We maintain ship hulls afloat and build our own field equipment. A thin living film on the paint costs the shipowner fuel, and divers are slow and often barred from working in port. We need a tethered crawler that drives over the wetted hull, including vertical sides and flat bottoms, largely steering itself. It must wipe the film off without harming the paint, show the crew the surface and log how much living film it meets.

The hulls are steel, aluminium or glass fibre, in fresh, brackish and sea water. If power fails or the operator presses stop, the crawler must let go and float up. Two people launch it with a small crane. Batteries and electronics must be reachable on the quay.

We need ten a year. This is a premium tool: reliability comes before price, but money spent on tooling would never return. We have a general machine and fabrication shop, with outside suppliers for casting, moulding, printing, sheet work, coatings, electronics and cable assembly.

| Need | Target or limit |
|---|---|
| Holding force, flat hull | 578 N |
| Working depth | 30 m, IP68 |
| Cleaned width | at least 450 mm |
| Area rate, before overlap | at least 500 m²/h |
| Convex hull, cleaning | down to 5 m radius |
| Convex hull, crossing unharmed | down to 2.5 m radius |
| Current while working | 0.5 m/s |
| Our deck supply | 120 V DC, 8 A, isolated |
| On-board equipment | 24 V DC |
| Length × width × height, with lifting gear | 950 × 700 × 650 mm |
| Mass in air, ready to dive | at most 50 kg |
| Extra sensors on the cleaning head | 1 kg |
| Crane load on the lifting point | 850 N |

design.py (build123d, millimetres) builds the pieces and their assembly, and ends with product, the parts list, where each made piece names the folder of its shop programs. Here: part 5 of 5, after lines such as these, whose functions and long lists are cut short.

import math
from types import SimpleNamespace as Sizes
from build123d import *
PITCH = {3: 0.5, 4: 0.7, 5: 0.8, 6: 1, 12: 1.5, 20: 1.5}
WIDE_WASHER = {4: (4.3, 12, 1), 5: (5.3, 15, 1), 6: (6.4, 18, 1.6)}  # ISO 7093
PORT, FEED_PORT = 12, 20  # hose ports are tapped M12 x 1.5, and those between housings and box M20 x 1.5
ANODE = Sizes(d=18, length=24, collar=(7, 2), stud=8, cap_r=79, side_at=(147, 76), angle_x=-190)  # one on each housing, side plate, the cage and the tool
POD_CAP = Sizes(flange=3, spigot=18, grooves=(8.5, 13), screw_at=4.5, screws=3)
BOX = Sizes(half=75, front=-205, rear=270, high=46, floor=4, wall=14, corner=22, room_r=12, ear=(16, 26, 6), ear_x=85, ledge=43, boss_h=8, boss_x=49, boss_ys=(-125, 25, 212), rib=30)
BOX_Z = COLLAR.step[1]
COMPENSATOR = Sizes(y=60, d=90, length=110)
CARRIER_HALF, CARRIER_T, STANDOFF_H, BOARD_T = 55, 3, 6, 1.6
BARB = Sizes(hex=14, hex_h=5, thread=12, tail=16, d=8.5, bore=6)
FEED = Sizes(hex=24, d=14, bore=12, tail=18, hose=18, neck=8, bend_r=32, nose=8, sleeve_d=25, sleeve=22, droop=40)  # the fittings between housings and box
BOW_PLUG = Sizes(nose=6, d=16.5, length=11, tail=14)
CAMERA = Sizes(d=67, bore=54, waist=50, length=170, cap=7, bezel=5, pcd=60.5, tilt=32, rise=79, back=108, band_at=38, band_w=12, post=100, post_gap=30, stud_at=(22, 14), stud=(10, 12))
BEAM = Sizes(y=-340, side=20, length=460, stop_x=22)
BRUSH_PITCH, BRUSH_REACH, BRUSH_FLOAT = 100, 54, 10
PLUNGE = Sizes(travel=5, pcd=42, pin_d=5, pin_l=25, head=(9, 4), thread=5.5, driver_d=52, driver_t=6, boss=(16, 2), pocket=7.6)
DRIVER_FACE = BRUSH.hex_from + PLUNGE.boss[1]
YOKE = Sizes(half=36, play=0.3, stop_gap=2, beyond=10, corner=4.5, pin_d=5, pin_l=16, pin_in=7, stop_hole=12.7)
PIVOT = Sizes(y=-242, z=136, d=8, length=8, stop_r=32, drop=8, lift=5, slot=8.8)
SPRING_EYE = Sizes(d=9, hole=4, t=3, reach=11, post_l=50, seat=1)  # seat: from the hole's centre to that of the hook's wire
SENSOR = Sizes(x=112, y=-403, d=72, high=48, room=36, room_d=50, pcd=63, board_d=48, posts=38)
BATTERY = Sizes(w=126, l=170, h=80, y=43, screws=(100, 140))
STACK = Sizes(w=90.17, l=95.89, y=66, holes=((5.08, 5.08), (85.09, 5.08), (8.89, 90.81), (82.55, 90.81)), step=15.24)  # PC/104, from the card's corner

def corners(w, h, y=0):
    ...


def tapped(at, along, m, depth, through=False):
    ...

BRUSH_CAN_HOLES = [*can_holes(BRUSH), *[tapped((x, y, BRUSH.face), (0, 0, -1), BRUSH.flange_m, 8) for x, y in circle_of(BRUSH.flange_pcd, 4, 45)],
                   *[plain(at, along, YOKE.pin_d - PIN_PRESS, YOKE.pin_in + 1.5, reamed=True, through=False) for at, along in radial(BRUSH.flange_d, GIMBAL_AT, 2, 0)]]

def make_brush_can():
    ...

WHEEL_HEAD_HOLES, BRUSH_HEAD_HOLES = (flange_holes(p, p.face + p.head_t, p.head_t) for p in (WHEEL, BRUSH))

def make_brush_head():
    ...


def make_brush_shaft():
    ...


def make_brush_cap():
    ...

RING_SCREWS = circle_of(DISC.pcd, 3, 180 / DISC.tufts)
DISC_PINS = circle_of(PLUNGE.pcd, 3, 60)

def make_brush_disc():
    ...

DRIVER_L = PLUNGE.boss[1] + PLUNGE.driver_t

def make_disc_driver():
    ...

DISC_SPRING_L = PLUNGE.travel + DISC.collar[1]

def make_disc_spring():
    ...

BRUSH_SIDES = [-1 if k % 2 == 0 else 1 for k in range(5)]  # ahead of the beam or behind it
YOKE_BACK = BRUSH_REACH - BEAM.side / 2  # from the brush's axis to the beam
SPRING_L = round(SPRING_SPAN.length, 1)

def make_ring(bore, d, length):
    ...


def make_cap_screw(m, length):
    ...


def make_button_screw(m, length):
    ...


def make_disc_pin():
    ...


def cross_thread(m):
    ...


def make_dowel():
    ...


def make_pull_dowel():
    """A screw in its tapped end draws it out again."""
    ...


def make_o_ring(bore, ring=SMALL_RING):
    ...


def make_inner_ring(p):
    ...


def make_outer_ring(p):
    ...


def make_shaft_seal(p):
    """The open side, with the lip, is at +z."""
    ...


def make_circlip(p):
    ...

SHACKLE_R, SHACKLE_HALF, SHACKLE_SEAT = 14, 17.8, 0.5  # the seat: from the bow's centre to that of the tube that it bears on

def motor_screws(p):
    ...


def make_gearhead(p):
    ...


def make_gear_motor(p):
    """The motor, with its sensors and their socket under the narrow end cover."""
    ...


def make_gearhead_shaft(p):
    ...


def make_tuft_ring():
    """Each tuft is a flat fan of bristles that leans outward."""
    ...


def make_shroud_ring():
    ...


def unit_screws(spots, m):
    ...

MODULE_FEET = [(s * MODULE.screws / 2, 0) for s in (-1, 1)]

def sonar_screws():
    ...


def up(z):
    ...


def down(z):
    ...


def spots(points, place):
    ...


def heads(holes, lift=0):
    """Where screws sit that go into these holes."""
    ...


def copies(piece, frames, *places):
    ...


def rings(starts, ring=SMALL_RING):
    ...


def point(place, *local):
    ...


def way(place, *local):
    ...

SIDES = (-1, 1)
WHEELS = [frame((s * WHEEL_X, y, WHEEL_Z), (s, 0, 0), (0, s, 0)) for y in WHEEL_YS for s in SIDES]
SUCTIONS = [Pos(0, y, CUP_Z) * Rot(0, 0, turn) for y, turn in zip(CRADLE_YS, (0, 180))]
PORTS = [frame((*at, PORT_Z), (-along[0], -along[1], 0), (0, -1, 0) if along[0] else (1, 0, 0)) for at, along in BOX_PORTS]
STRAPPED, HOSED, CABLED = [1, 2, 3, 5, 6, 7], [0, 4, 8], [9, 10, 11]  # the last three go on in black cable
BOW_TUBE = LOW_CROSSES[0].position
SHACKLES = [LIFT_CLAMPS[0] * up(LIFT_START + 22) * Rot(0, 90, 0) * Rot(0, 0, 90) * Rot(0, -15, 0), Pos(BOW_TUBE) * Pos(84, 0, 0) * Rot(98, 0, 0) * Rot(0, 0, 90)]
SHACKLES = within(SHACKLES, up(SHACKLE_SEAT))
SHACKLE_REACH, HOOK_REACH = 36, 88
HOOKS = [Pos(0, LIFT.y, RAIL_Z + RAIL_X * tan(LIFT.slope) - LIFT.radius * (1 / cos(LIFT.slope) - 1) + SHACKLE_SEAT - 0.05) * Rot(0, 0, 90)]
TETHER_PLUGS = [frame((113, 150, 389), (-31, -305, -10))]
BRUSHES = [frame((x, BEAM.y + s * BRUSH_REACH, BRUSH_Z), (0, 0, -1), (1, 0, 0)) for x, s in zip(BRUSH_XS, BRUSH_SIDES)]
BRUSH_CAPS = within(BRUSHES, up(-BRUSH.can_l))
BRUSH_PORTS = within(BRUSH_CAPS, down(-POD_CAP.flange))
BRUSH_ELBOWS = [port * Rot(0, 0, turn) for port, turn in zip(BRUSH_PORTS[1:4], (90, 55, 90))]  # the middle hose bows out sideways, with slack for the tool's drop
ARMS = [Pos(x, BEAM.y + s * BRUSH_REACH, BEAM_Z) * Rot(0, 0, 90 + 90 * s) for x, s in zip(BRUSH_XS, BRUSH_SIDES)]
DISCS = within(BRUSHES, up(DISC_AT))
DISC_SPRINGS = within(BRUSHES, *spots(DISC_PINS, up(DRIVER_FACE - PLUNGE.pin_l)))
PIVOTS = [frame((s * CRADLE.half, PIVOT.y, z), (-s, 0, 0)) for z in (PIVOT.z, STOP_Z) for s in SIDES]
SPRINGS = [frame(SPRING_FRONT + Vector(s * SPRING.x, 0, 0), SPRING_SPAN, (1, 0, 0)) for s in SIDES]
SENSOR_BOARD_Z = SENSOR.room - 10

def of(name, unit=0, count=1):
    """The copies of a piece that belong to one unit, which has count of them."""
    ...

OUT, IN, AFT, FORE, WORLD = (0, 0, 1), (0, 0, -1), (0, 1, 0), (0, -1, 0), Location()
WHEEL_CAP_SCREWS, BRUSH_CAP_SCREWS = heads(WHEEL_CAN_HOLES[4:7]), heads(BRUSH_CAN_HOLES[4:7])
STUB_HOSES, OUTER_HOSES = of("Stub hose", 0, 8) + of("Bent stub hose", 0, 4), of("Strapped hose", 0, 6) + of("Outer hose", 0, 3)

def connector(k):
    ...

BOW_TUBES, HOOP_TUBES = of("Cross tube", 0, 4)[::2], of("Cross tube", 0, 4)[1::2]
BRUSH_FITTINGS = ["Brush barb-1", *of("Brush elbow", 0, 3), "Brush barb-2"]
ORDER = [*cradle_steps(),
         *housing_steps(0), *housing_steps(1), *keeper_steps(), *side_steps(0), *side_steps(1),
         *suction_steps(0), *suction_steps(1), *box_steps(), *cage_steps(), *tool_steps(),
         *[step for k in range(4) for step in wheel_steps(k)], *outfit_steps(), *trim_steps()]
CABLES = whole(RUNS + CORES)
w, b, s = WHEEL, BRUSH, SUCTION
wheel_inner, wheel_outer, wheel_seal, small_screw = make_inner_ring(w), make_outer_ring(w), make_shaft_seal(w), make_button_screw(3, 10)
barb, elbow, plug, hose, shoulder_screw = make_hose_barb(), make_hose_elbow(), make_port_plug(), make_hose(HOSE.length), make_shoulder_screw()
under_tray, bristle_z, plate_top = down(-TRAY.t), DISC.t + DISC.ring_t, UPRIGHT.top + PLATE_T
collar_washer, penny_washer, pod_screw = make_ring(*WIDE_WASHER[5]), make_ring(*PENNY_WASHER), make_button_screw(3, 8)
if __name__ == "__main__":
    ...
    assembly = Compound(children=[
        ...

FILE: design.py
        *copies(make_dowel(), ARMS, Pos(-BEAM.stop_x, YOKE_BACK + YOKE.pin_l - YOKE.pin_in, 0) * Rot(90, 0, 0)),  # Roll stop pin
        *copies(make_pull_dowel(), ARMS, *[Rot(0, 90 * k, 0) * up(b.flange_d / 2 - YOKE.pin_in) for k in SIDES]),  # Pitch pin
        *copies(make_brush_can(), BRUSHES),  # Brush can
        *copies(make_gearhead(b), BRUSHES),  # Brush gearhead
        *copies(make_gear_motor(b), BRUSHES),  # Brush motor
        *copies(make_gearhead_shaft(b), BRUSHES),  # Brush gearhead shaft
        *copies(make_cap_screw(3, 8), BRUSHES, *heads(BRUSH_CAN_HOLES[:4])),  # Brush motor screw
        *copies(make_brush_head(), BRUSHES),  # Brush head
        *copies(make_o_ring(b.recess), BRUSHES, *rings(b.grooves)),  # Brush head O-ring
        *copies(make_shaft_seal(b), BRUSHES, down(b.seals[1]), up(b.seals[1])),  # Brush seal
        *copies(make_brush_shaft(), BRUSHES),  # Brush shaft
        *copies(make_inner_ring(b), BRUSHES, *map(up, b.bearings)),  # Brush bearing inner ring
        *copies(make_outer_ring(b), BRUSHES, *map(up, b.bearings)),  # Brush bearing outer ring
        *copies(make_circlip(b), BRUSHES, down(b.bearings[0])),  # Brush circlip
        *copies(make_cap_screw(3, 10), BRUSHES, *heads(BRUSH_HEAD_HOLES)),  # Brush head screw
        *copies(make_brush_cap(), BRUSH_CAPS),  # Brush cap
        *copies(make_o_ring(b.bore), BRUSH_CAPS, *rings(POD_CAP.grooves)),  # Brush cap O-ring
        *copies(pod_screw, BRUSHES, *BRUSH_CAP_SCREWS),  # Brush cap screw
        *copies(barb, BRUSH_PORTS[::4]),  # Brush barb
        *copies(elbow, BRUSH_ELBOWS),  # Brush elbow
        *copies(make_disc_driver(), BRUSHES, up(b.hex_from)),  # Disc driver
        *copies(make_disc_pin(), BRUSHES, *spots(DISC_PINS, down(DRIVER_FACE))),  # Disc pin
        *copies(make_disc_spring(), DISC_SPRINGS),  # Disc spring
        *copies(make_brush_disc(), DISCS),  # Brush disc
        *copies(make_tuft_ring(), DISCS, up(bristle_z)),  # Tuft ring
        *copies(make_shroud_ring(), DISCS, up(bristle_z)),  # Shroud ring
        *copies(small_screw, DISCS, *spots(RING_SCREWS, up(bristle_z))),  # Brush ring screw
        *copies(make_ring(*WIDE_WASHER[4]), BRUSHES, up(b.hex_from + DRIVER_L)),  # Brush washer
        *copies(make_button_screw(4, 8), BRUSHES, up(b.hex_from + DRIVER_L + WIDE_WASHER[4][2])),  # Brush screw
    ])

    def made(name, material, finish, **more):
        return {name: {"folder": name.lower().replace(" ", "_"), "material": material, "finish": finish, **more}}

    def bought(names, what, finish, **more):
        return {name: {"bought": what, "finish": finish, **more} for name in names.split(", ")}

    def a4(names, what, **more):
        return bought(names, what, "stainless steel", material="stainless steel 316", **more)

    def nitrile(names, what, **more):
        return bought(names, what, "black rubber", material="rubber NBR", **more)

    def male(d, start, end):
        return {"male": True, "d": d, "pitch": PITCH[d], "from": [0, 0, start], "to": [0, 0, end]}

    def female(holes):
        return [{"male": False, "d": h["d"], "pitch": PITCH[h["d"]], "from": list(h["at"]), "to": list(Vector(h["at"]) + Vector(h["along"]) * h["depth"])} for h in holes]

    def standoff(names, length):
        return bought(names, f"male-female hexagon standoff M3 x {length} + 6", "brass", material="brass", threads=[male(3, 0, -6), *female([tapped((0, 0, length), IN, 3, 5)])])

    def gearmotor(kind, p, what, grams):
        return {**bought(f"{kind} gearhead", what, "steel", material="steel", grams=grams[0], threads=female(motor_screws(p))),
                **bought(f"{kind} motor", what, "black paint", material="steel", grams=grams[1]), **bought(f"{kind} gearhead shaft", what, "steel", material="steel C45", grams=grams[2])}

    ALU, SHEET, POM, INOX = "aluminium 6061-T6", "aluminium 5052-H32", "acetal (POM)", "stainless steel 316"
    ANODISED, PAINTED, BLACK, FOAM, GREEN = "black anodised", "black paint", "black plastic", "#55565a plastic", "#1f5a55 plastic"
    LOCKED = " with locking patch"
    port_thread, module_threads = [male(PORT, 0, -BARB.thread)], female(unit_screws(MODULE_FEET, 4))
    suction_motor, encoder = "frameless brushless torque motor 70 x 18, bore 40, 24 V, 1.25 N m, 1800 rpm, Hall sensors", "magnetic encoder ring and reader, bore 19, 4096 steps"
    plug_pair, sonar, brush_rings = "in-line connector pair for oil-filled hose, 3 contacts of 20 A and 7 of 3 A, keyed, with a valved oil passage", "ranging sonar head 20 mm, 18 to 36 V, 1 W", "brush ring 102 mm, 24 nylon tufts and 24 rubber shroud studs"
    pieces = {
        **made("Cradle", "HDPE", BLACK), **made("Side plate", ALU, ANODISED), **made("Keeper", ALU, ANODISED), **made("Keeper spacer", POM, BLACK),
        **made("Buoyancy block", "foam", FOAM), **made("Side foam", "foam", FOAM), **made("Tool foam", "foam", FOAM),
        **made("Trim float", "foam", FOAM),  # every foam piece is rigid closed-cell PVC, 130 kg/m3
        **made("Rail", "aluminium 6063-T6", PAINTED), **made("Cross tube", "aluminium 6063-T6", PAINTED), **made("Front angle", "aluminium 6063-T6", PAINTED), **made("Gusset", SHEET, PAINTED),
        **made("Rear loop", "aluminium 6063-T6", PAINTED), **made("Hoop spigot", ALU, "aluminium"), **made("Trim foam", "foam", FOAM),
        **made("Lifting bar", INOX, "polished stainless steel"), **made("Lifting plate", INOX, PAINTED),
        **made("Wheel can", ALU, ANODISED), **made("Wheel head", ALU, ANODISED), **made("Wheel shaft", INOX, "stainless steel"), **made("Wheel cap", POM, BLACK),
        **made("Wheel hub", ALU, ANODISED), **made("Rim half", POM, BLACK),
        **made("Suction can", ALU, ANODISED), **made("Suction shaft", INOX, "stainless steel"), **made("Rotor hub", ALU, "aluminium"), **made("Suction lid", POM, BLACK),
        **made("Suction cup", POM, BLACK), **made("Skirt", "rubber EPDM", "black rubber"), **made("Impeller", POM, "white plastic"),
        **made("Housing tube", ALU, ANODISED), **made("Front cap", ALU, "#3b3833 anodised"), **made("Rear cap", ALU, "#3b3833 anodised"), **made("Tray", SHEET, "aluminium"), **made("Heat plate", ALU, "aluminium"),
        **made("Junction box", POM, BLACK), **made("Box lid", "PC", "clear"), **made("Board carrier", SHEET, ANODISED),
        **made("Driver board", "FR4", "green"), **made("Power board", "FR4", "green"), **made("Bow board", "FR4", "black"), **made("Fluorometer board", "FR4", "green"),
        **made("Camera saddle", "PA12", BLACK), **made("Camera body", POM, "#2e2f33 plastic"), **made("Camera cap", POM, "#6a676b plastic"), **made("Camera bezel", ALU, "#6a676b anodised"),
        **made("Window", "acrylic", "clear"), **made("Light bracket", SHEET, "#c9cbce anodised"), **made("Light plate", SHEET, "#c9cbce anodised"),
        **made("Tool beam", ALU, ANODISED), **made("Tool deck", SHEET, ANODISED), **made("Foam plate", SHEET, ANODISED), **made("Fluorometer case", POM, BLACK),
        **made("Fluorometer baffle", "PVC", BLACK), **made("Upright", POM, BLACK),
        **made("Guard plate", ALU, ANODISED), **made("Guard post", ALU, ANODISED), **made("Guard", "PC", "clear"), **made("End foam", "foam", FOAM), **made("Middle foam", "foam", FOAM),
        **made("Brush arm", POM, BLACK), **made("Brush can", ALU, ANODISED), **made("Brush head", ALU, ANODISED), **made("Brush shaft", INOX, "stainless steel"),
        **made("Brush cap", POM, BLACK), **made("Brush disc", POM, BLACK), **made("Disc driver", ALU, ANODISED),
        **made("Tool spring", "stainless steel 304", "stainless steel"), **made("Disc spring", "stainless steel 304", "stainless steel"),
        # screws, nuts and pins; stainless threads, pins and fittings go into aluminium with barium chromate jointing paste
        **a4("Brush motor screw, Tray screw", "ISO4762 M3x8" + LOCKED), **a4("Brush head screw", "ISO4762 M3x10" + LOCKED), **a4("Bezel screw", "ISO4762 M3x12"), **a4("Camera cap screw", "ISO4762 M3x16"),
        **a4("Brush screw", "ISO7380 M4x8" + LOCKED), **a4("Wheel motor screw", "ISO4762 M4x10" + LOCKED), **a4("Lid screw", "ISO4762 M4x14"), **a4("Keeper screw", "ISO4762 M4x14" + LOCKED),
        **a4("Deck screw", "ISO4762 M5x12" + LOCKED), **a4("Wheel flange screw", "ISO4762 M5x20" + LOCKED), **a4("Guard screw", "ISO4762 M5x16"),
        **a4("Side plate screw, Box screw", "ISO4762 M5x25" + LOCKED), **a4("Collar screw", "ISO4762 M5x70" + LOCKED), **a4("Keeper bolt", "ISO4762 M5x55"), **a4("Tool foam screw", "ISO4762 M5x100"),
        **a4("Foam plate screw", "ISO7380 M5x12" + LOCKED), **a4("Hoop screw", "ISO7380 M5x16" + LOCKED), **a4("Trim float screw", "ISO7380 M5x50" + LOCKED),
        **a4("Wheel screw, Impeller screw", "ISO4762 M6x12" + LOCKED), **a4("Upright screw", "ISO4762 M6x16"), **a4("Gusset screw", "ISO4762 M6x30" + LOCKED), **a4("Beam screw", "ISO4762 M6x35"),
        **a4("Bracket screw, Camera clamp screw", "ISO4762 M6x50"), **a4("Lifting screw", "ISO4762 M6x60"),
        **a4("Stack screw, Board screw, Camera module screw", "ISO7380 M3x6"),
        **a4("Wheel cap screw, Suction lid screw, Brush cap screw", "ISO7380 M3x8"), **a4("Converter screw", "ISO7380 M3x16" + LOCKED),
        **a4("Heat plate screw, Carrier screw, Fluorometer board screw, Brush ring screw", "ISO7380 M3x10" + LOCKED), **a4("Encoder screw", "ISO7380 M3x12"), **a4("Housing screw, Battery screw, Module screw", "ISO7380 M4x8"),
        **a4("Suction can screw", "ISO7380 M4x12" + LOCKED), **a4("Fluorometer screw, Sonar screw", "ISO7380 M4x12"), **a4("Tie block screw", "ISO7380 M4x16"), **a4("Rim screw", "ISO7380 M5x14" + LOCKED), **a4("Cup screw", "ISO7380 M5x25" + LOCKED),
        **a4("Guard plate screw", "ISO7380 M6x20"), **a4("Light screw", "ISO7380 M6x50"), **a4("Trim screw", "TAPPING 4.2x16"), **a4("End foam screw, Middle foam screw", "TAPPING 4.2x22"),
        **a4("Buoyancy block screw, Side foam screw", "TAPPING 4.2x38"), **a4("Relief valve nut, Rear port nut", "ISO4035 M12x1.5"),
        **a4("Bulkhead nut", "thin lock nut M20x1.5, 26 across flats", threads=female([tapped((0, 0, 0), OUT, FEED_PORT, 6)])),
        **a4("Cross nut", "cross dowel nut M5, 10 x 12", threads=female(cross_thread(5))), **a4("Gusset cross nut", "cross dowel nut M6, 10 x 20", threads=female(cross_thread(6))),
        **a4("Stack nut", "ISO4032 M3"), **a4("Spring post nut", "ISO4032 M5"), **a4("Tie block nut, Anode nut", "ISO10511 M4"), **a4("Spring post lock nut, Keeper nut, Tool foam nut", "ISO7040 M5"),
        **a4("Lifting nut, Bracket nut, Light nut, Camera clamp nut", "ISO7040 M6"),
        **a4("Lid washer", "ISO7089 M4"), **a4("Guard washer, Spring post washer", "ISO7089 M5"), **a4("Gusset washer, Lifting washer, Guard plate washer", "ISO7089 M6"),
        **a4("Brush washer", "large washer ISO7093 M4, 12 x 1"), **a4("Wheel washer, Impeller washer", "large washer ISO7093 M6, 18 x 1.6"),
        **a4("Collar washer, Keeper washer", "large washer ISO7093 M5, 15 x 1"), **a4("Tool foam washer, Trim float washer", "penny washer M5, 25 x 1.5"),
        **a4("Collar spring", "stack of 11 disc springs DIN 2093, 15 x 5.2 x 0.6, 11.55 free, 375 N as fitted"),
        **a4("Roll stop pin", "ISO2338 5x16"), **a4("Pitch pin", "pull-out dowel pin DIN 7979, 5 x 16"),
        **a4("Pivot screw, Roll screw", "shoulder screw 8 x 8, M6" + LOCKED, threads=[male(6, 0, -11)]), **a4("Disc pin", "shoulder screw 5 x 25, M4" + LOCKED, threads=[male(4, 0, -PLUNGE.thread)]),
        **a4("Spring eye", "spring anchor with an eye, M6 x 8" + LOCKED, threads=[male(6, 0, -8)]), **a4("Spring post", "spring anchor with an eye, M5 x 50", threads=[male(5, 0, -SPRING_EYE.post_l)]),
        **a4("Camera stud", "hexagon spacer stud M4, 10 x 12", threads=[male(4, 0, -6)]),
        **bought("Anode", "sacrificial anode of aluminium-zinc-indium, 16 x 24, M4 stud", "#a9adb0 aluminium", material=ALU, threads=[male(4, 0, -ANODE.stud)]),
        **standoff("Board standoff", STANDOFF_H), **standoff("Fluorometer standoff", SENSOR.room - SENSOR_BOARD_Z), **standoff("Stack standoff", STACK.step), **standoff("Camera standoff", CAMERA.post),
        # bearings and seals
        **bought("Wheel bearing inner ring, Wheel bearing outer ring, Suction bearing inner ring, Suction bearing outer ring", "BEARING 6903", "steel"),
        **bought("Brush bearing inner ring, Brush bearing outer ring", "BEARING 6901", "steel"),
        **bought("Wheel circlip", "bore circlip DIN 472 30 x 1.2", "blackened spring steel", material="spring steel", flexible=True),
        **bought("Brush circlip", "bore circlip DIN 472 24 x 1.2", "blackened spring steel", material="spring steel", flexible=True),
        **bought("Pivot bush", "flanged plain bush 8 x 10 x 7, flange 15, plastic", "dark grey plastic", material="filled pa6 with solid lubricant"),
        # the room between each pair of seals is packed with grease; each lip bears the whole depth
        **nitrile("Wheel seal, Suction seal", "rotary shaft seal 16 x 28 x 7, short-lip pressure type for 5 bar, nbr, stainless spring", grams=6),
        **nitrile("Brush seal", "rotary shaft seal 10 x 19 x 5, short-lip pressure type for 5 bar, nbr, stainless spring", grams=2),
        **nitrile("Brush head O-ring", "ORING 30x2"), **nitrile("Wheel head O-ring", "ORING 39x2"), **nitrile("Wheel cap O-ring, Brush cap O-ring", "ORING 41x2"),
        **nitrile("Window O-ring, Camera cap O-ring", "ORING 51x2"), **nitrile("Suction lid O-ring", "ORING 67x2"), **nitrile("Front cap O-ring, Rear cap O-ring", "ORING 168x3"),
        **nitrile("Lid O-ring", "O-ring 345 x 3"),
        # drives
        **gearmotor("Wheel", w, "brushless DC motor 42 mm with 81:1 gearhead, 24 V (36 V at most) 50 W, 45 rpm, 8 N m, Hall sensors and encoder", (400, 370, 15)),
        **gearmotor("Brush", b, "brushless DC flat motor 43 x 27 mm, 0.14 N m at 4800 rpm, with 8:1 gearhead, 24 V (36 V at most) 75 W, 600 rpm, 1 N m, Hall sensors, built-in controller", (110, 165, 5)),
        **bought("Suction stator", suction_motor, "steel", material="laminated silicon steel", grams=161), **bought("Suction winding", suction_motor, "copper", material="copper, potted", grams=55),
        **bought("Suction rotor", suction_motor, "nickel", material="steel ring with neodymium magnets", grams=113),
        **bought("Encoder ring", encoder, "black", material="mild steel S235", grams=9), **bought("Encoder reader", encoder, BLACK, material="PA6", grams=3),
        **bought("Tyre", "foam-filled tyre 8 x 2, 204 x 48", "#2b2b2d rubber", material="rubber NR", grams=420),
        **bought("Tuft ring", brush_rings, "white plastic", material="PA6", grams=10, flexible=True),
        **bought("Shroud ring", brush_rings, "black rubber", material="rubber EPDM", grams=18),
        # fittings
        **a4("Box barb", "push-lock hose barb M12x1.5, hose 8 mm, with its seal", threads=port_thread),
        **bought("Brush barb", "push-lock hose barb M12x1.5, hose 8 mm, with its seal, plastic", "#2fb5a0 plastic", material="PA6-GF30", threads=port_thread),
        **a4("Housing barb", "potted bulkhead socket M20x1.5, 4 contacts of 50 A, 2 of 10 A and 6 of 3 A, with its seal", grams=55, threads=[male(FEED_PORT, 0, -BARB.thread), male(FEED_PORT, BARB.hex_h, BARB.hex_h + FEED.nose)]),
        **bought("Housing plug", "keyed plug M20x1.5 for oil-filled hose 12 mm, 4 contacts of 50 A, 2 of 10 A and 6 of 3 A", BLACK, material=POM, grams=25, threads=female([tapped((0, 0, 0), OUT, FEED_PORT, FEED.nose)])),
        **bought("Box elbow", "swept hose elbow M20x1.5, hose 12 mm, adjustable, with its seal", BLACK, material="PA6-GF30", threads=[male(FEED_PORT, 0, -BARB.thread)]),
        **a4("Bow socket", "bulkhead socket M12x1.5, 6 contacts, 10 A, keyed, with its seal and a valved oil passage", grams=14, threads=[*port_thread, male(PORT, BARB.hex_h, BARB.hex_h + BOW_PLUG.nose)]),
        **a4("Bow plug", "plug M12x1.5 for oil-filled hose 8 mm, 6 contacts, 10 A, with a valved oil passage", threads=female([tapped((0, 0, 0), OUT, PORT, BOW_PLUG.nose)])),
        **a4("Wheel elbow, Suction elbow, Brush elbow", "push-lock hose elbow M12x1.5, hose 8 mm, adjustable, with its seal", threads=port_thread),
        **a4("Fluorometer elbow", "potted right-angle cable gland M12x1.5, with its seal and a tail for 8 mm hose", threads=port_thread),
        **bought("Camera elbow", "potted right-angle cable gland M12x1.5, with its seal and a tail for 8 mm hose, brass", "brass", material="brass", threads=port_thread),
        **a4("Test plug", "screw plug M12x1.5 with its seal", threads=port_thread), **a4("Relief valve", "relief valve M12x1.5, 0.3 bar, with its seal", threads=port_thread),
        **a4("Bleed valve", "fill and bleed valve M12x1.5, with its seal", threads=port_thread),
        **bought("Compensator", "oil compensator 400 ml, 0.1 bar, with level indicator and relief valve 0.5 bar, M12x1.5, with its seal", BLACK, material=POM, grams=330, threads=port_thread),
        **bought("Stub hose, Bent stub hose, Strapped hose, Outer hose, Camera hose", "polyurethane hose 13 x 8", "#c9d21a plastic", material="TPU"),
        **a4("Box side clamp, Outer clamp, End clamp", "ear clamp 13 mm"),
        **bought("Connector body", plug_pair, BLACK, material="acetal (POM)", grams=20), **bought("Connector ferrule", plug_pair, "brass", material="brass", grams=13),
        **bought("Connector boot", plug_pair, "black rubber", material="rubber CR"),
        **bought("Strap", "hook-and-loop strap 24 mm", "#f2e21c plastic", material="fabric"), **bought("Cable tie", "cable tie 4.8 x 200, nylon", BLACK, material="PA6", flexible=True),
        **bought("Tether connector", "in-line tether connector, 2 contacts of 10 A and 6 of 3 A, with its bend guard", "#5c5b5e plastic", material="PVC", grams=190),
        **bought("Lifting clamp", "half of a tube clamp DIN 3015, group 4, blank, bored to 20 mm", GREEN, material="PP"), **bought("Bracket clamp, Camera clamp", "half of a tube clamp DIN 3015, group 3, 20 mm", GREEN, material="PP"),
        **bought("Light clamp", "half of a tube clamp DIN 3015, group 3, 25 mm", GREEN, material="PP"), **a4("Camera band", "worm-drive hose clip 60 to 80 mm", flexible=True),
        **a4("Skirt band", "worm-drive hose clip 170 to 190 mm", flexible=True),
        **a4("Shackle", "D shackle 7 mm", threads=female([tapped((-SHACKLE_HALF, 0, SHACKLE_REACH), (1, 0, 0), 6, 7.6)])),
        **a4("Lifting hook", "long D shackle 7 mm", threads=female([tapped((-SHACKLE_HALF, 0, HOOK_REACH), (1, 0, 0), 6, 7.6)])),
        **a4("Shackle pin", "shackle pin M6", threads=[male(6, 8 - 2 * SHACKLE_HALF, -2 * SHACKLE_HALF)]), **a4("Tow block", "swivel block for a 7 mm shackle"),
        **bought("Tie block", "cable tie saddle 15 x 22", BLACK, material="PA6"),
        # electrics
        **bought("Battery", "lithium-ion battery 7S4P, 25.2 V 16.8 Ah, 60 A and 100 A for 10 s, charged at up to 33 A, with protection board and thermistor", "blue plastic", material="PVC", grams=2200, threads=female(unit_screws(corners(*BATTERY.screws), 4))),
        **bought("Converter", "isolated DC-DC converter, full brick, 66 to 160 V in, 28 V out, limited to 32 A, with input fuse, output diode and leads", BLACK, material=ALU, grams=240),
        **bought("Main fuse", "main fuse 80 A in its holder", BLACK, material="PBT-GF30", grams=60, threads=module_threads),
        **bought("Fuse block", "fuse block with a 3 A, a 10 A and a 40 A fuse and a 15 A blocking diode", BLACK, material="PBT-GF30", grams=50, threads=module_threads),
        **bought("Contactor", "sealed main contactor 24 V coil, 100 A", BLACK, material="PBT-GF30", grams=140, threads=module_threads),
        **bought("Isolator", "submersible isolating switch M12, two poles, 5 A", "red plastic", material="PA6", grams=25, threads=[male(PORT, 0, -16)]),
        **a4("Charge socket", "wet-mate bulkhead socket M12x1.5, 3 contacts, 10 A, with its seal and blanking plug", grams=35, threads=port_thread),
        **a4("Depth sensor", "pressure sensor M12x1.5, 10 bar, 5 V, with its seal", grams=20, threads=port_thread),
        **bought("Gyro", "fibre-optic gyro 5 V 2 W", "gold", material=ALU, grams=120, threads=module_threads),
        **bought("Attitude sensor", "attitude sensor with compass, 5 V 0.5 W", "orange plastic", material=ALU, grams=40, threads=module_threads),
        **bought("Processor card", "PC/104 processor card, 500 MHz, 5 V 5 W", "green", material="FR4", grams=110), **bought("Gate array card", "PC/104 gate array and serial card, 5 V 2 W", "green", material="FR4", grams=90),
        **bought("Support card", "PC/104 power supply and input-output card, 18 to 36 V in, 5 V out", "green", material="FR4", grams=120),
        **bought("Camera module", "board camera with lens and balanced video output, 18 to 36 V, 2 W", BLACK, material="FR4", grams=25),
        **bought("Fluorometer filter", "band-pass filter 675 nm, 25 nm wide, OD 6, 12.5 x 3", "#7a1616 glass", material="glass"),
        **bought("Fluorometer lens", "collimating lens for a 3.5 mm LED, 9.9 x 6.8, 20 degrees", "clear", material="acrylic"),
        **bought("Light", "underwater LED lamp 25 mm, 18 to 36 V, 6 W, with its gland", "#3a3b3f paint", material=ALU, grams=130),
        **bought("Sonar", sonar, "brass", material="brass", grams=90, threads=female(sonar_screws())), **bought("Sonar nut", sonar, "white plastic", material="PA6", grams=6),
        **bought("Sonar boot", sonar, "#c9d21a plastic", material="TPU", grams=7),
    }

    def all_of(names, unit=0):
        """Names with their counts in one unit: "Rim half 2, Tyre"."""
        split_up = [n.rpartition(" ") for n in names.split(", ")]
        return [copy for a, gap, c in split_up for copy in (of(a, unit, int(c)) if c.isdigit() else of(a + gap + c, unit))]

    WHEEL_NAMES = ["front left wheel", "front right wheel", "rear left wheel", "rear right wheel"]
    IMPELLER_NAMES, FIVE = ["front impeller", "rear impeller"], range(5)
    bodies = {
        "frame": ["Cradle-1"],
        **{name: all_of("Wheel gearhead shaft, Wheel shaft, Wheel bearing inner ring 2, Wheel hub, Rim half 2, Tyre, Rim screw 5, Wheel washer, Wheel screw", k) for k, name in enumerate(WHEEL_NAMES)},
        **{name: all_of("Suction shaft, Rotor hub, Suction rotor, Encoder ring, Suction bearing inner ring 2, Impeller, Impeller washer, Impeller screw", k) for k, name in enumerate(IMPELLER_NAMES)},
        "tool": all_of("Tool beam, Tool deck, Deck screw 4, Pivot bush 2, Spring eye 2, Foam plate, Foam plate screw 2, Tool foam, Tool foam washer 2, Tool foam screw 2, Tool foam nut 2, "
                       "End clamp 2, Fluorometer lens 6, Fluorometer case 2, Fluorometer screw 6, Fluorometer standoff 4, "
                       "Fluorometer board 2, Fluorometer board screw 4, Fluorometer baffle 2, Fluorometer filter 8, Fluorometer elbow 2, Window 2, Window O-ring 4, Upright 4, Beam screw 2, Upright screw 2, Guard plate 2, Guard plate washer 6, Guard plate screw 6, Guard post 2, Guard, Guard washer 4, Guard screw 4, "
                       "End foam 2, End foam screw 8, Middle foam 2, Middle foam screw 4, Sonar 2, Sonar nut 2, Sonar boot 2, Sonar screw 4, Tie block 5, Tie block screw 5, Tie block nut 5, Roll screw 5, Roll stop pin 5")
                + ["Anode-5"],
        "lifting hook": ["Lifting hook-1", "Shackle pin-3"],
        "tether connector": ["Tether connector-1", "End clamp-3"],
        "tow shackle": ["Shackle-2", "Shackle pin-2", "Tow block-1"],
        **{f"arm {k + 1}": of("Brush arm", k) for k in FIVE},
        **{f"brush drive {k + 1}": [BRUSH_FITTINGS[k], *all_of("Brush can, Pitch pin 2, Brush gearhead, Brush motor, Brush motor screw 4, Brush head, Brush head O-ring 2, Brush seal 2, Brush bearing outer ring 2, "
                                                                "Brush circlip, Brush head screw 4, Brush cap, Brush cap O-ring 2, Brush cap screw 3", k)] for k in FIVE},
        **{f"brush {k + 1}": all_of("Brush gearhead shaft, Brush shaft, Brush bearing inner ring 2, Disc driver, Disc pin 3, Brush washer, Brush screw", k) for k in FIVE},
        **{f"disc {k + 1}": all_of("Brush disc, Tuft ring, Shroud ring, Brush ring screw 3", k) for k in FIVE},
    }

    def joined(how, name, onto, units, count=1):
        return [[copy, f"{onto}-{k + 1}", how] for k in range(units) for copy in of(name, k, count)]

    joins = [
        # TIG welds
        *[[tube, rail, "weld"] for tube in [*BOW_TUBES, "Front angle-1"] for rail in of("Rail", 0, 2)], *[[f"Gusset-{k + 1}", f"Rail-{k % 2 + 1}", "weld"] for k in range(4)],
        *[[tube, loop, "weld"] for tube in HOOP_TUBES for loop in of("Rear loop", 0, 2)], *joined("weld", "Hoop spigot", "Rail", 2), *joined("weld", "Lifting plate", "Lifting bar", 1, 2),
        *[j for kind, seat, n in (("Wheel", "head", 4), ("Brush", "head", 5), ("Suction", "can", 2))
          for j in joined("press", f"{kind} seal", f"{kind} {seat}", n, 2) + joined("press", f"{kind} bearing inner ring", f"{kind} shaft", n, 2)],
        *joined("glue", "Fluorometer filter", "Fluorometer baffle", 2, 4), *joined("glue", "Fluorometer lens", "Fluorometer baffle", 2, 3),
        *joined("clamp", "Skirt band", "Skirt", 2), *joined("clamp", "Skirt", "Suction cup", 2),
        *joined("glue", "Suction stator", "Suction can", 2), *joined("press", "Rotor hub", "Suction shaft", 2), *joined("glue", "Suction rotor", "Rotor hub", 2), *joined("glue", "Encoder ring", "Suction shaft", 2),
        *joined("press", "Pivot bush", "Tool deck", 1, 2), *joined("press", "Roll stop pin", "Tool beam", 1, 5), *joined("press", "Pitch pin", "Brush can", 5, 2),
        *[[cradle, tube, "clamp"] for cradle in of("Cradle", 0, 2) for tube in of("Housing tube", 0, 2)], *joined("clamp", "Lifting clamp", "Rail", 2, 2), *joined("clamp", "Light clamp", "Light", 2, 2),
        *[[clamp, "Cross tube-3", "clamp"] for clamp in [*of("Bracket clamp", 0, 4), "Camera clamp-1"]], ["Camera band-1", "Camera body-1", "clamp"], ["Camera band-1", "Camera saddle-1", "clamp"],
        *[[hose, f"Box barb-{n}", "press"] for hose, n in zip(STUB_HOSES, (1, 2, 3, 4, 7, 8, 9, 10, 5, 6, 11, 12))],
        *[j for k, hose in enumerate(STUB_HOSES) for j in ([hose, connector(k)[1], "press"], [f"Box side clamp-{k + 1}", hose, "crimp"])],
        *[j for k, (hose, n) in enumerate(zip(OUTER_HOSES, STRAPPED + HOSED)) for j in ([hose, connector(n)[2], "press"], [f"Outer clamp-{k + 1}", hose, "crimp"])],
        ["Camera hose-1", "Camera elbow-1", "press"], *[[clamp, hose, "crimp"] for clamp, hose in zip(of("End clamp", 0, 4), [*of("Sonar boot", 0, 2), "Tether connector-1", "Camera hose-1"])],
        ["Strap-1", "Strapped hose-1", "tie"], ["Strap-2", "Strapped hose-4", "tie"], *joined("tie", "Cable tie", "Cross tube", 1, 2),
        ["Shackle-1", "Lifting bar-1", "linked"],  # the grip's lanyard holds it taut; it could swing
    ]

    def hinge(name, on, at, axis, **more):
        return {"name": name, "type": "hinge", "on": on, "moves": name, "at": point(at, 0, 0, 0), "axis": axis, **more}

    def running(impellers, brushes):
        return {**{name: impellers for name in IMPELLER_NAMES}, **{f"brush {k + 1}": brushes for k in FIVE}}

    floats = dict(range=[-BRUSH_FLOAT, BRUSH_FLOAT], holds_by="load")
    # Tool and brushes use their whole float on a curved hull. On a flat one the front row tilts only as the tool rides up
    riding = {-1: {"after": {"tool": PIVOT.lift}}, 1: {}}
    product = {
        "name": "HullBUG hull grooming crawler",
        "yearly": 10,
        "pieces": pieces,
        "bodies": bodies,
        "joins": joins,
        "joints": [
            *[hinge(name, "frame", at, [1, 0, 0]) for name, at in zip(WHEEL_NAMES, WHEELS)],
            *[hinge(name, "frame", at, [0, 0, k]) for name, at, k in zip(IMPELLER_NAMES, SUCTIONS, SIDES)],
            hinge("lifting hook", "frame", HOOKS[0] * up(-SHACKLE_SEAT), [1, 0, 0], slack=True, holds_by="load"),
            hinge("tow shackle", "frame", Pos(SHACKLES[1].position.X, BOW_TUBE.Y, BOW_TUBE.Z), [1, 0, 0], slack=True, holds_by="load"),
            hinge("tether connector", "frame", TETHER_PLUGS[0], way(TETHER_PLUGS[0], *OUT), slack=True),  # it hangs free in the tether
            hinge("tool", "frame", PIVOTS[0], [-1, 0, 0], range=[-PIVOT.drop, PIVOT.lift], holds_by="load"),
            *[hinge(f"arm {k + 1}", "tool", ARMS[k], [0, 1, 0], **floats, **riding[BRUSH_SIDES[k]]) for k in FIVE],
            *[hinge(f"brush drive {k + 1}", f"arm {k + 1}", ARMS[k], [1, 0, 0], **floats, **riding[BRUSH_SIDES[k]]) for k in FIVE],
            *[hinge(f"brush {k + 1}", f"brush drive {k + 1}", BRUSHES[k], [0, 0, BRUSH_SIDES[k]]) for k in FIVE],
            *[{**hinge(f"disc {k + 1}", f"brush {k + 1}", DISCS[k], [0, 0, 1], range=[-PLUNGE.travel, PLUNGE.travel], holds_by="load"), "type": "slide"} for k in FIVE]],
        "stops": [
            *[{"joint": "tool", "at": at, "between": ["Tool deck-1", "Pivot screw-3"]} for at in (-PIVOT.drop, PIVOT.lift)],
            *[{"joint": f"arm {k + 1}", "at": at, "between": [f"Brush arm-{k + 1}", f"Roll stop pin-{k + 1}"]} for k in FIVE for at in floats["range"]],
            *[{"joint": f"brush drive {k + 1}", "at": end * BRUSH_FLOAT, "between": [f"Brush {'can' if end == BRUSH_SIDES[k] else 'head'}-{k + 1}", f"Brush arm-{k + 1}"]} for k in FIVE for end in SIDES],
            *[{"joint": f"disc {k + 1}", "at": end * PLUNGE.travel, "between": [f"Brush disc-{k + 1}", f"Disc pin-{3 * k + 1}" if end > 0 else f"Disc driver-{k + 1}"]} for k in FIVE for end in SIDES]],
        "springs": [
            *[{"copy": f"Tool spring-{k + 1}", "from": ["tool", point(at, 0, 0, 0)], "to": ["frame", point(at, 0, 0, SPRING_L)]} for k, at in enumerate(SPRINGS)],
            *[{"copy": f"Disc spring-{k + 1}", "from": [f"brush {k // 3 + 1}", point(at, 0, 0, 0)], "to": [f"disc {k // 3 + 1}", point(at, 0, 0, DISC_SPRING_L)]} for k, at in enumerate(DISC_SPRINGS)]],
        "drives": [
            *[{"joint": name, "by": [f"Wheel gearhead-{k + 1}", f"Wheel gearhead shaft-{k + 1}"], "rated": 8, "peak": 15, "speed": 270} for k, name in enumerate(WHEEL_NAMES)],
            *[{"joint": name, "by": [f"Suction stator-{k + 1}", f"Suction rotor-{k + 1}"], "rated": 1.25, "peak": 2, "speed": 10800} for k, name in enumerate(IMPELLER_NAMES)],
            *[{"joint": f"brush {k + 1}", "by": [f"Brush gearhead-{k + 1}", f"Brush gearhead shaft-{k + 1}"], "rated": 1, "peak": 2, "speed": 3600} for k in FIVE]],
        "rolls": {"along": [0, -1, 0], "wheels": [[name, f"Tyre-{k + 1}"] for k, name in enumerate(WHEEL_NAMES)]},
        "cables": CABLES,
        "order": ORDER,
        "show": [
            {"move": {name: 720 for name in IMPELLER_NAMES}, "seconds": 0.8},
            {"move": {"roll": 500, **running(2160, 1440)}, "seconds": 2.2, "steady": True},
            {"move": {"tool": PIVOT.lift, **running(2520, 1800)}, "seconds": 0.6},
            {"move": {"arm 1": -8, "brush drive 3": 8, "arm 5": 8, "disc 2": 4, "disc 4": 4, **running(2880, 2160)}, "seconds": 0.6},
            {"move": {"arm 1": 0, "brush drive 3": 0, "arm 5": 0, "disc 2": 0, "disc 4": 0, **running(3240, 2520)}, "seconds": 0.6},
            {"move": {"tool": 0, "roll": 0, **running(4320, 3600)}, "seconds": 1.8}],
        "tools": [{"on": "Tool beam-1", "at": [0, BEAM.y, 0], "payload_kg": 1}],  # a further sensor on the tool; estimated
        "carries": [{"on": ["Lifting bar-1"], "newtons": 850, "way": [0, 0, 1]}],  # twice its weight on the crane, oil included
        "spec": {"grams": 35000, "volts": 24, "ip": 68,
                 "flows": [{"of": "oil", "bar": 0.1, "in": [0, COMPENSATOR.y, BOX_Z + BOX.floor], "out": point(PORTS[19], 0, 0, BARB.tail), "bore": 4}],  # from the compensator to one of the hoses
                 "loads": [{"on": name, "newtons": 289, "way": [0, 0, -1]} for name in of("Suction cup", 0, 2)]},  # together they hold with 578 N
    }
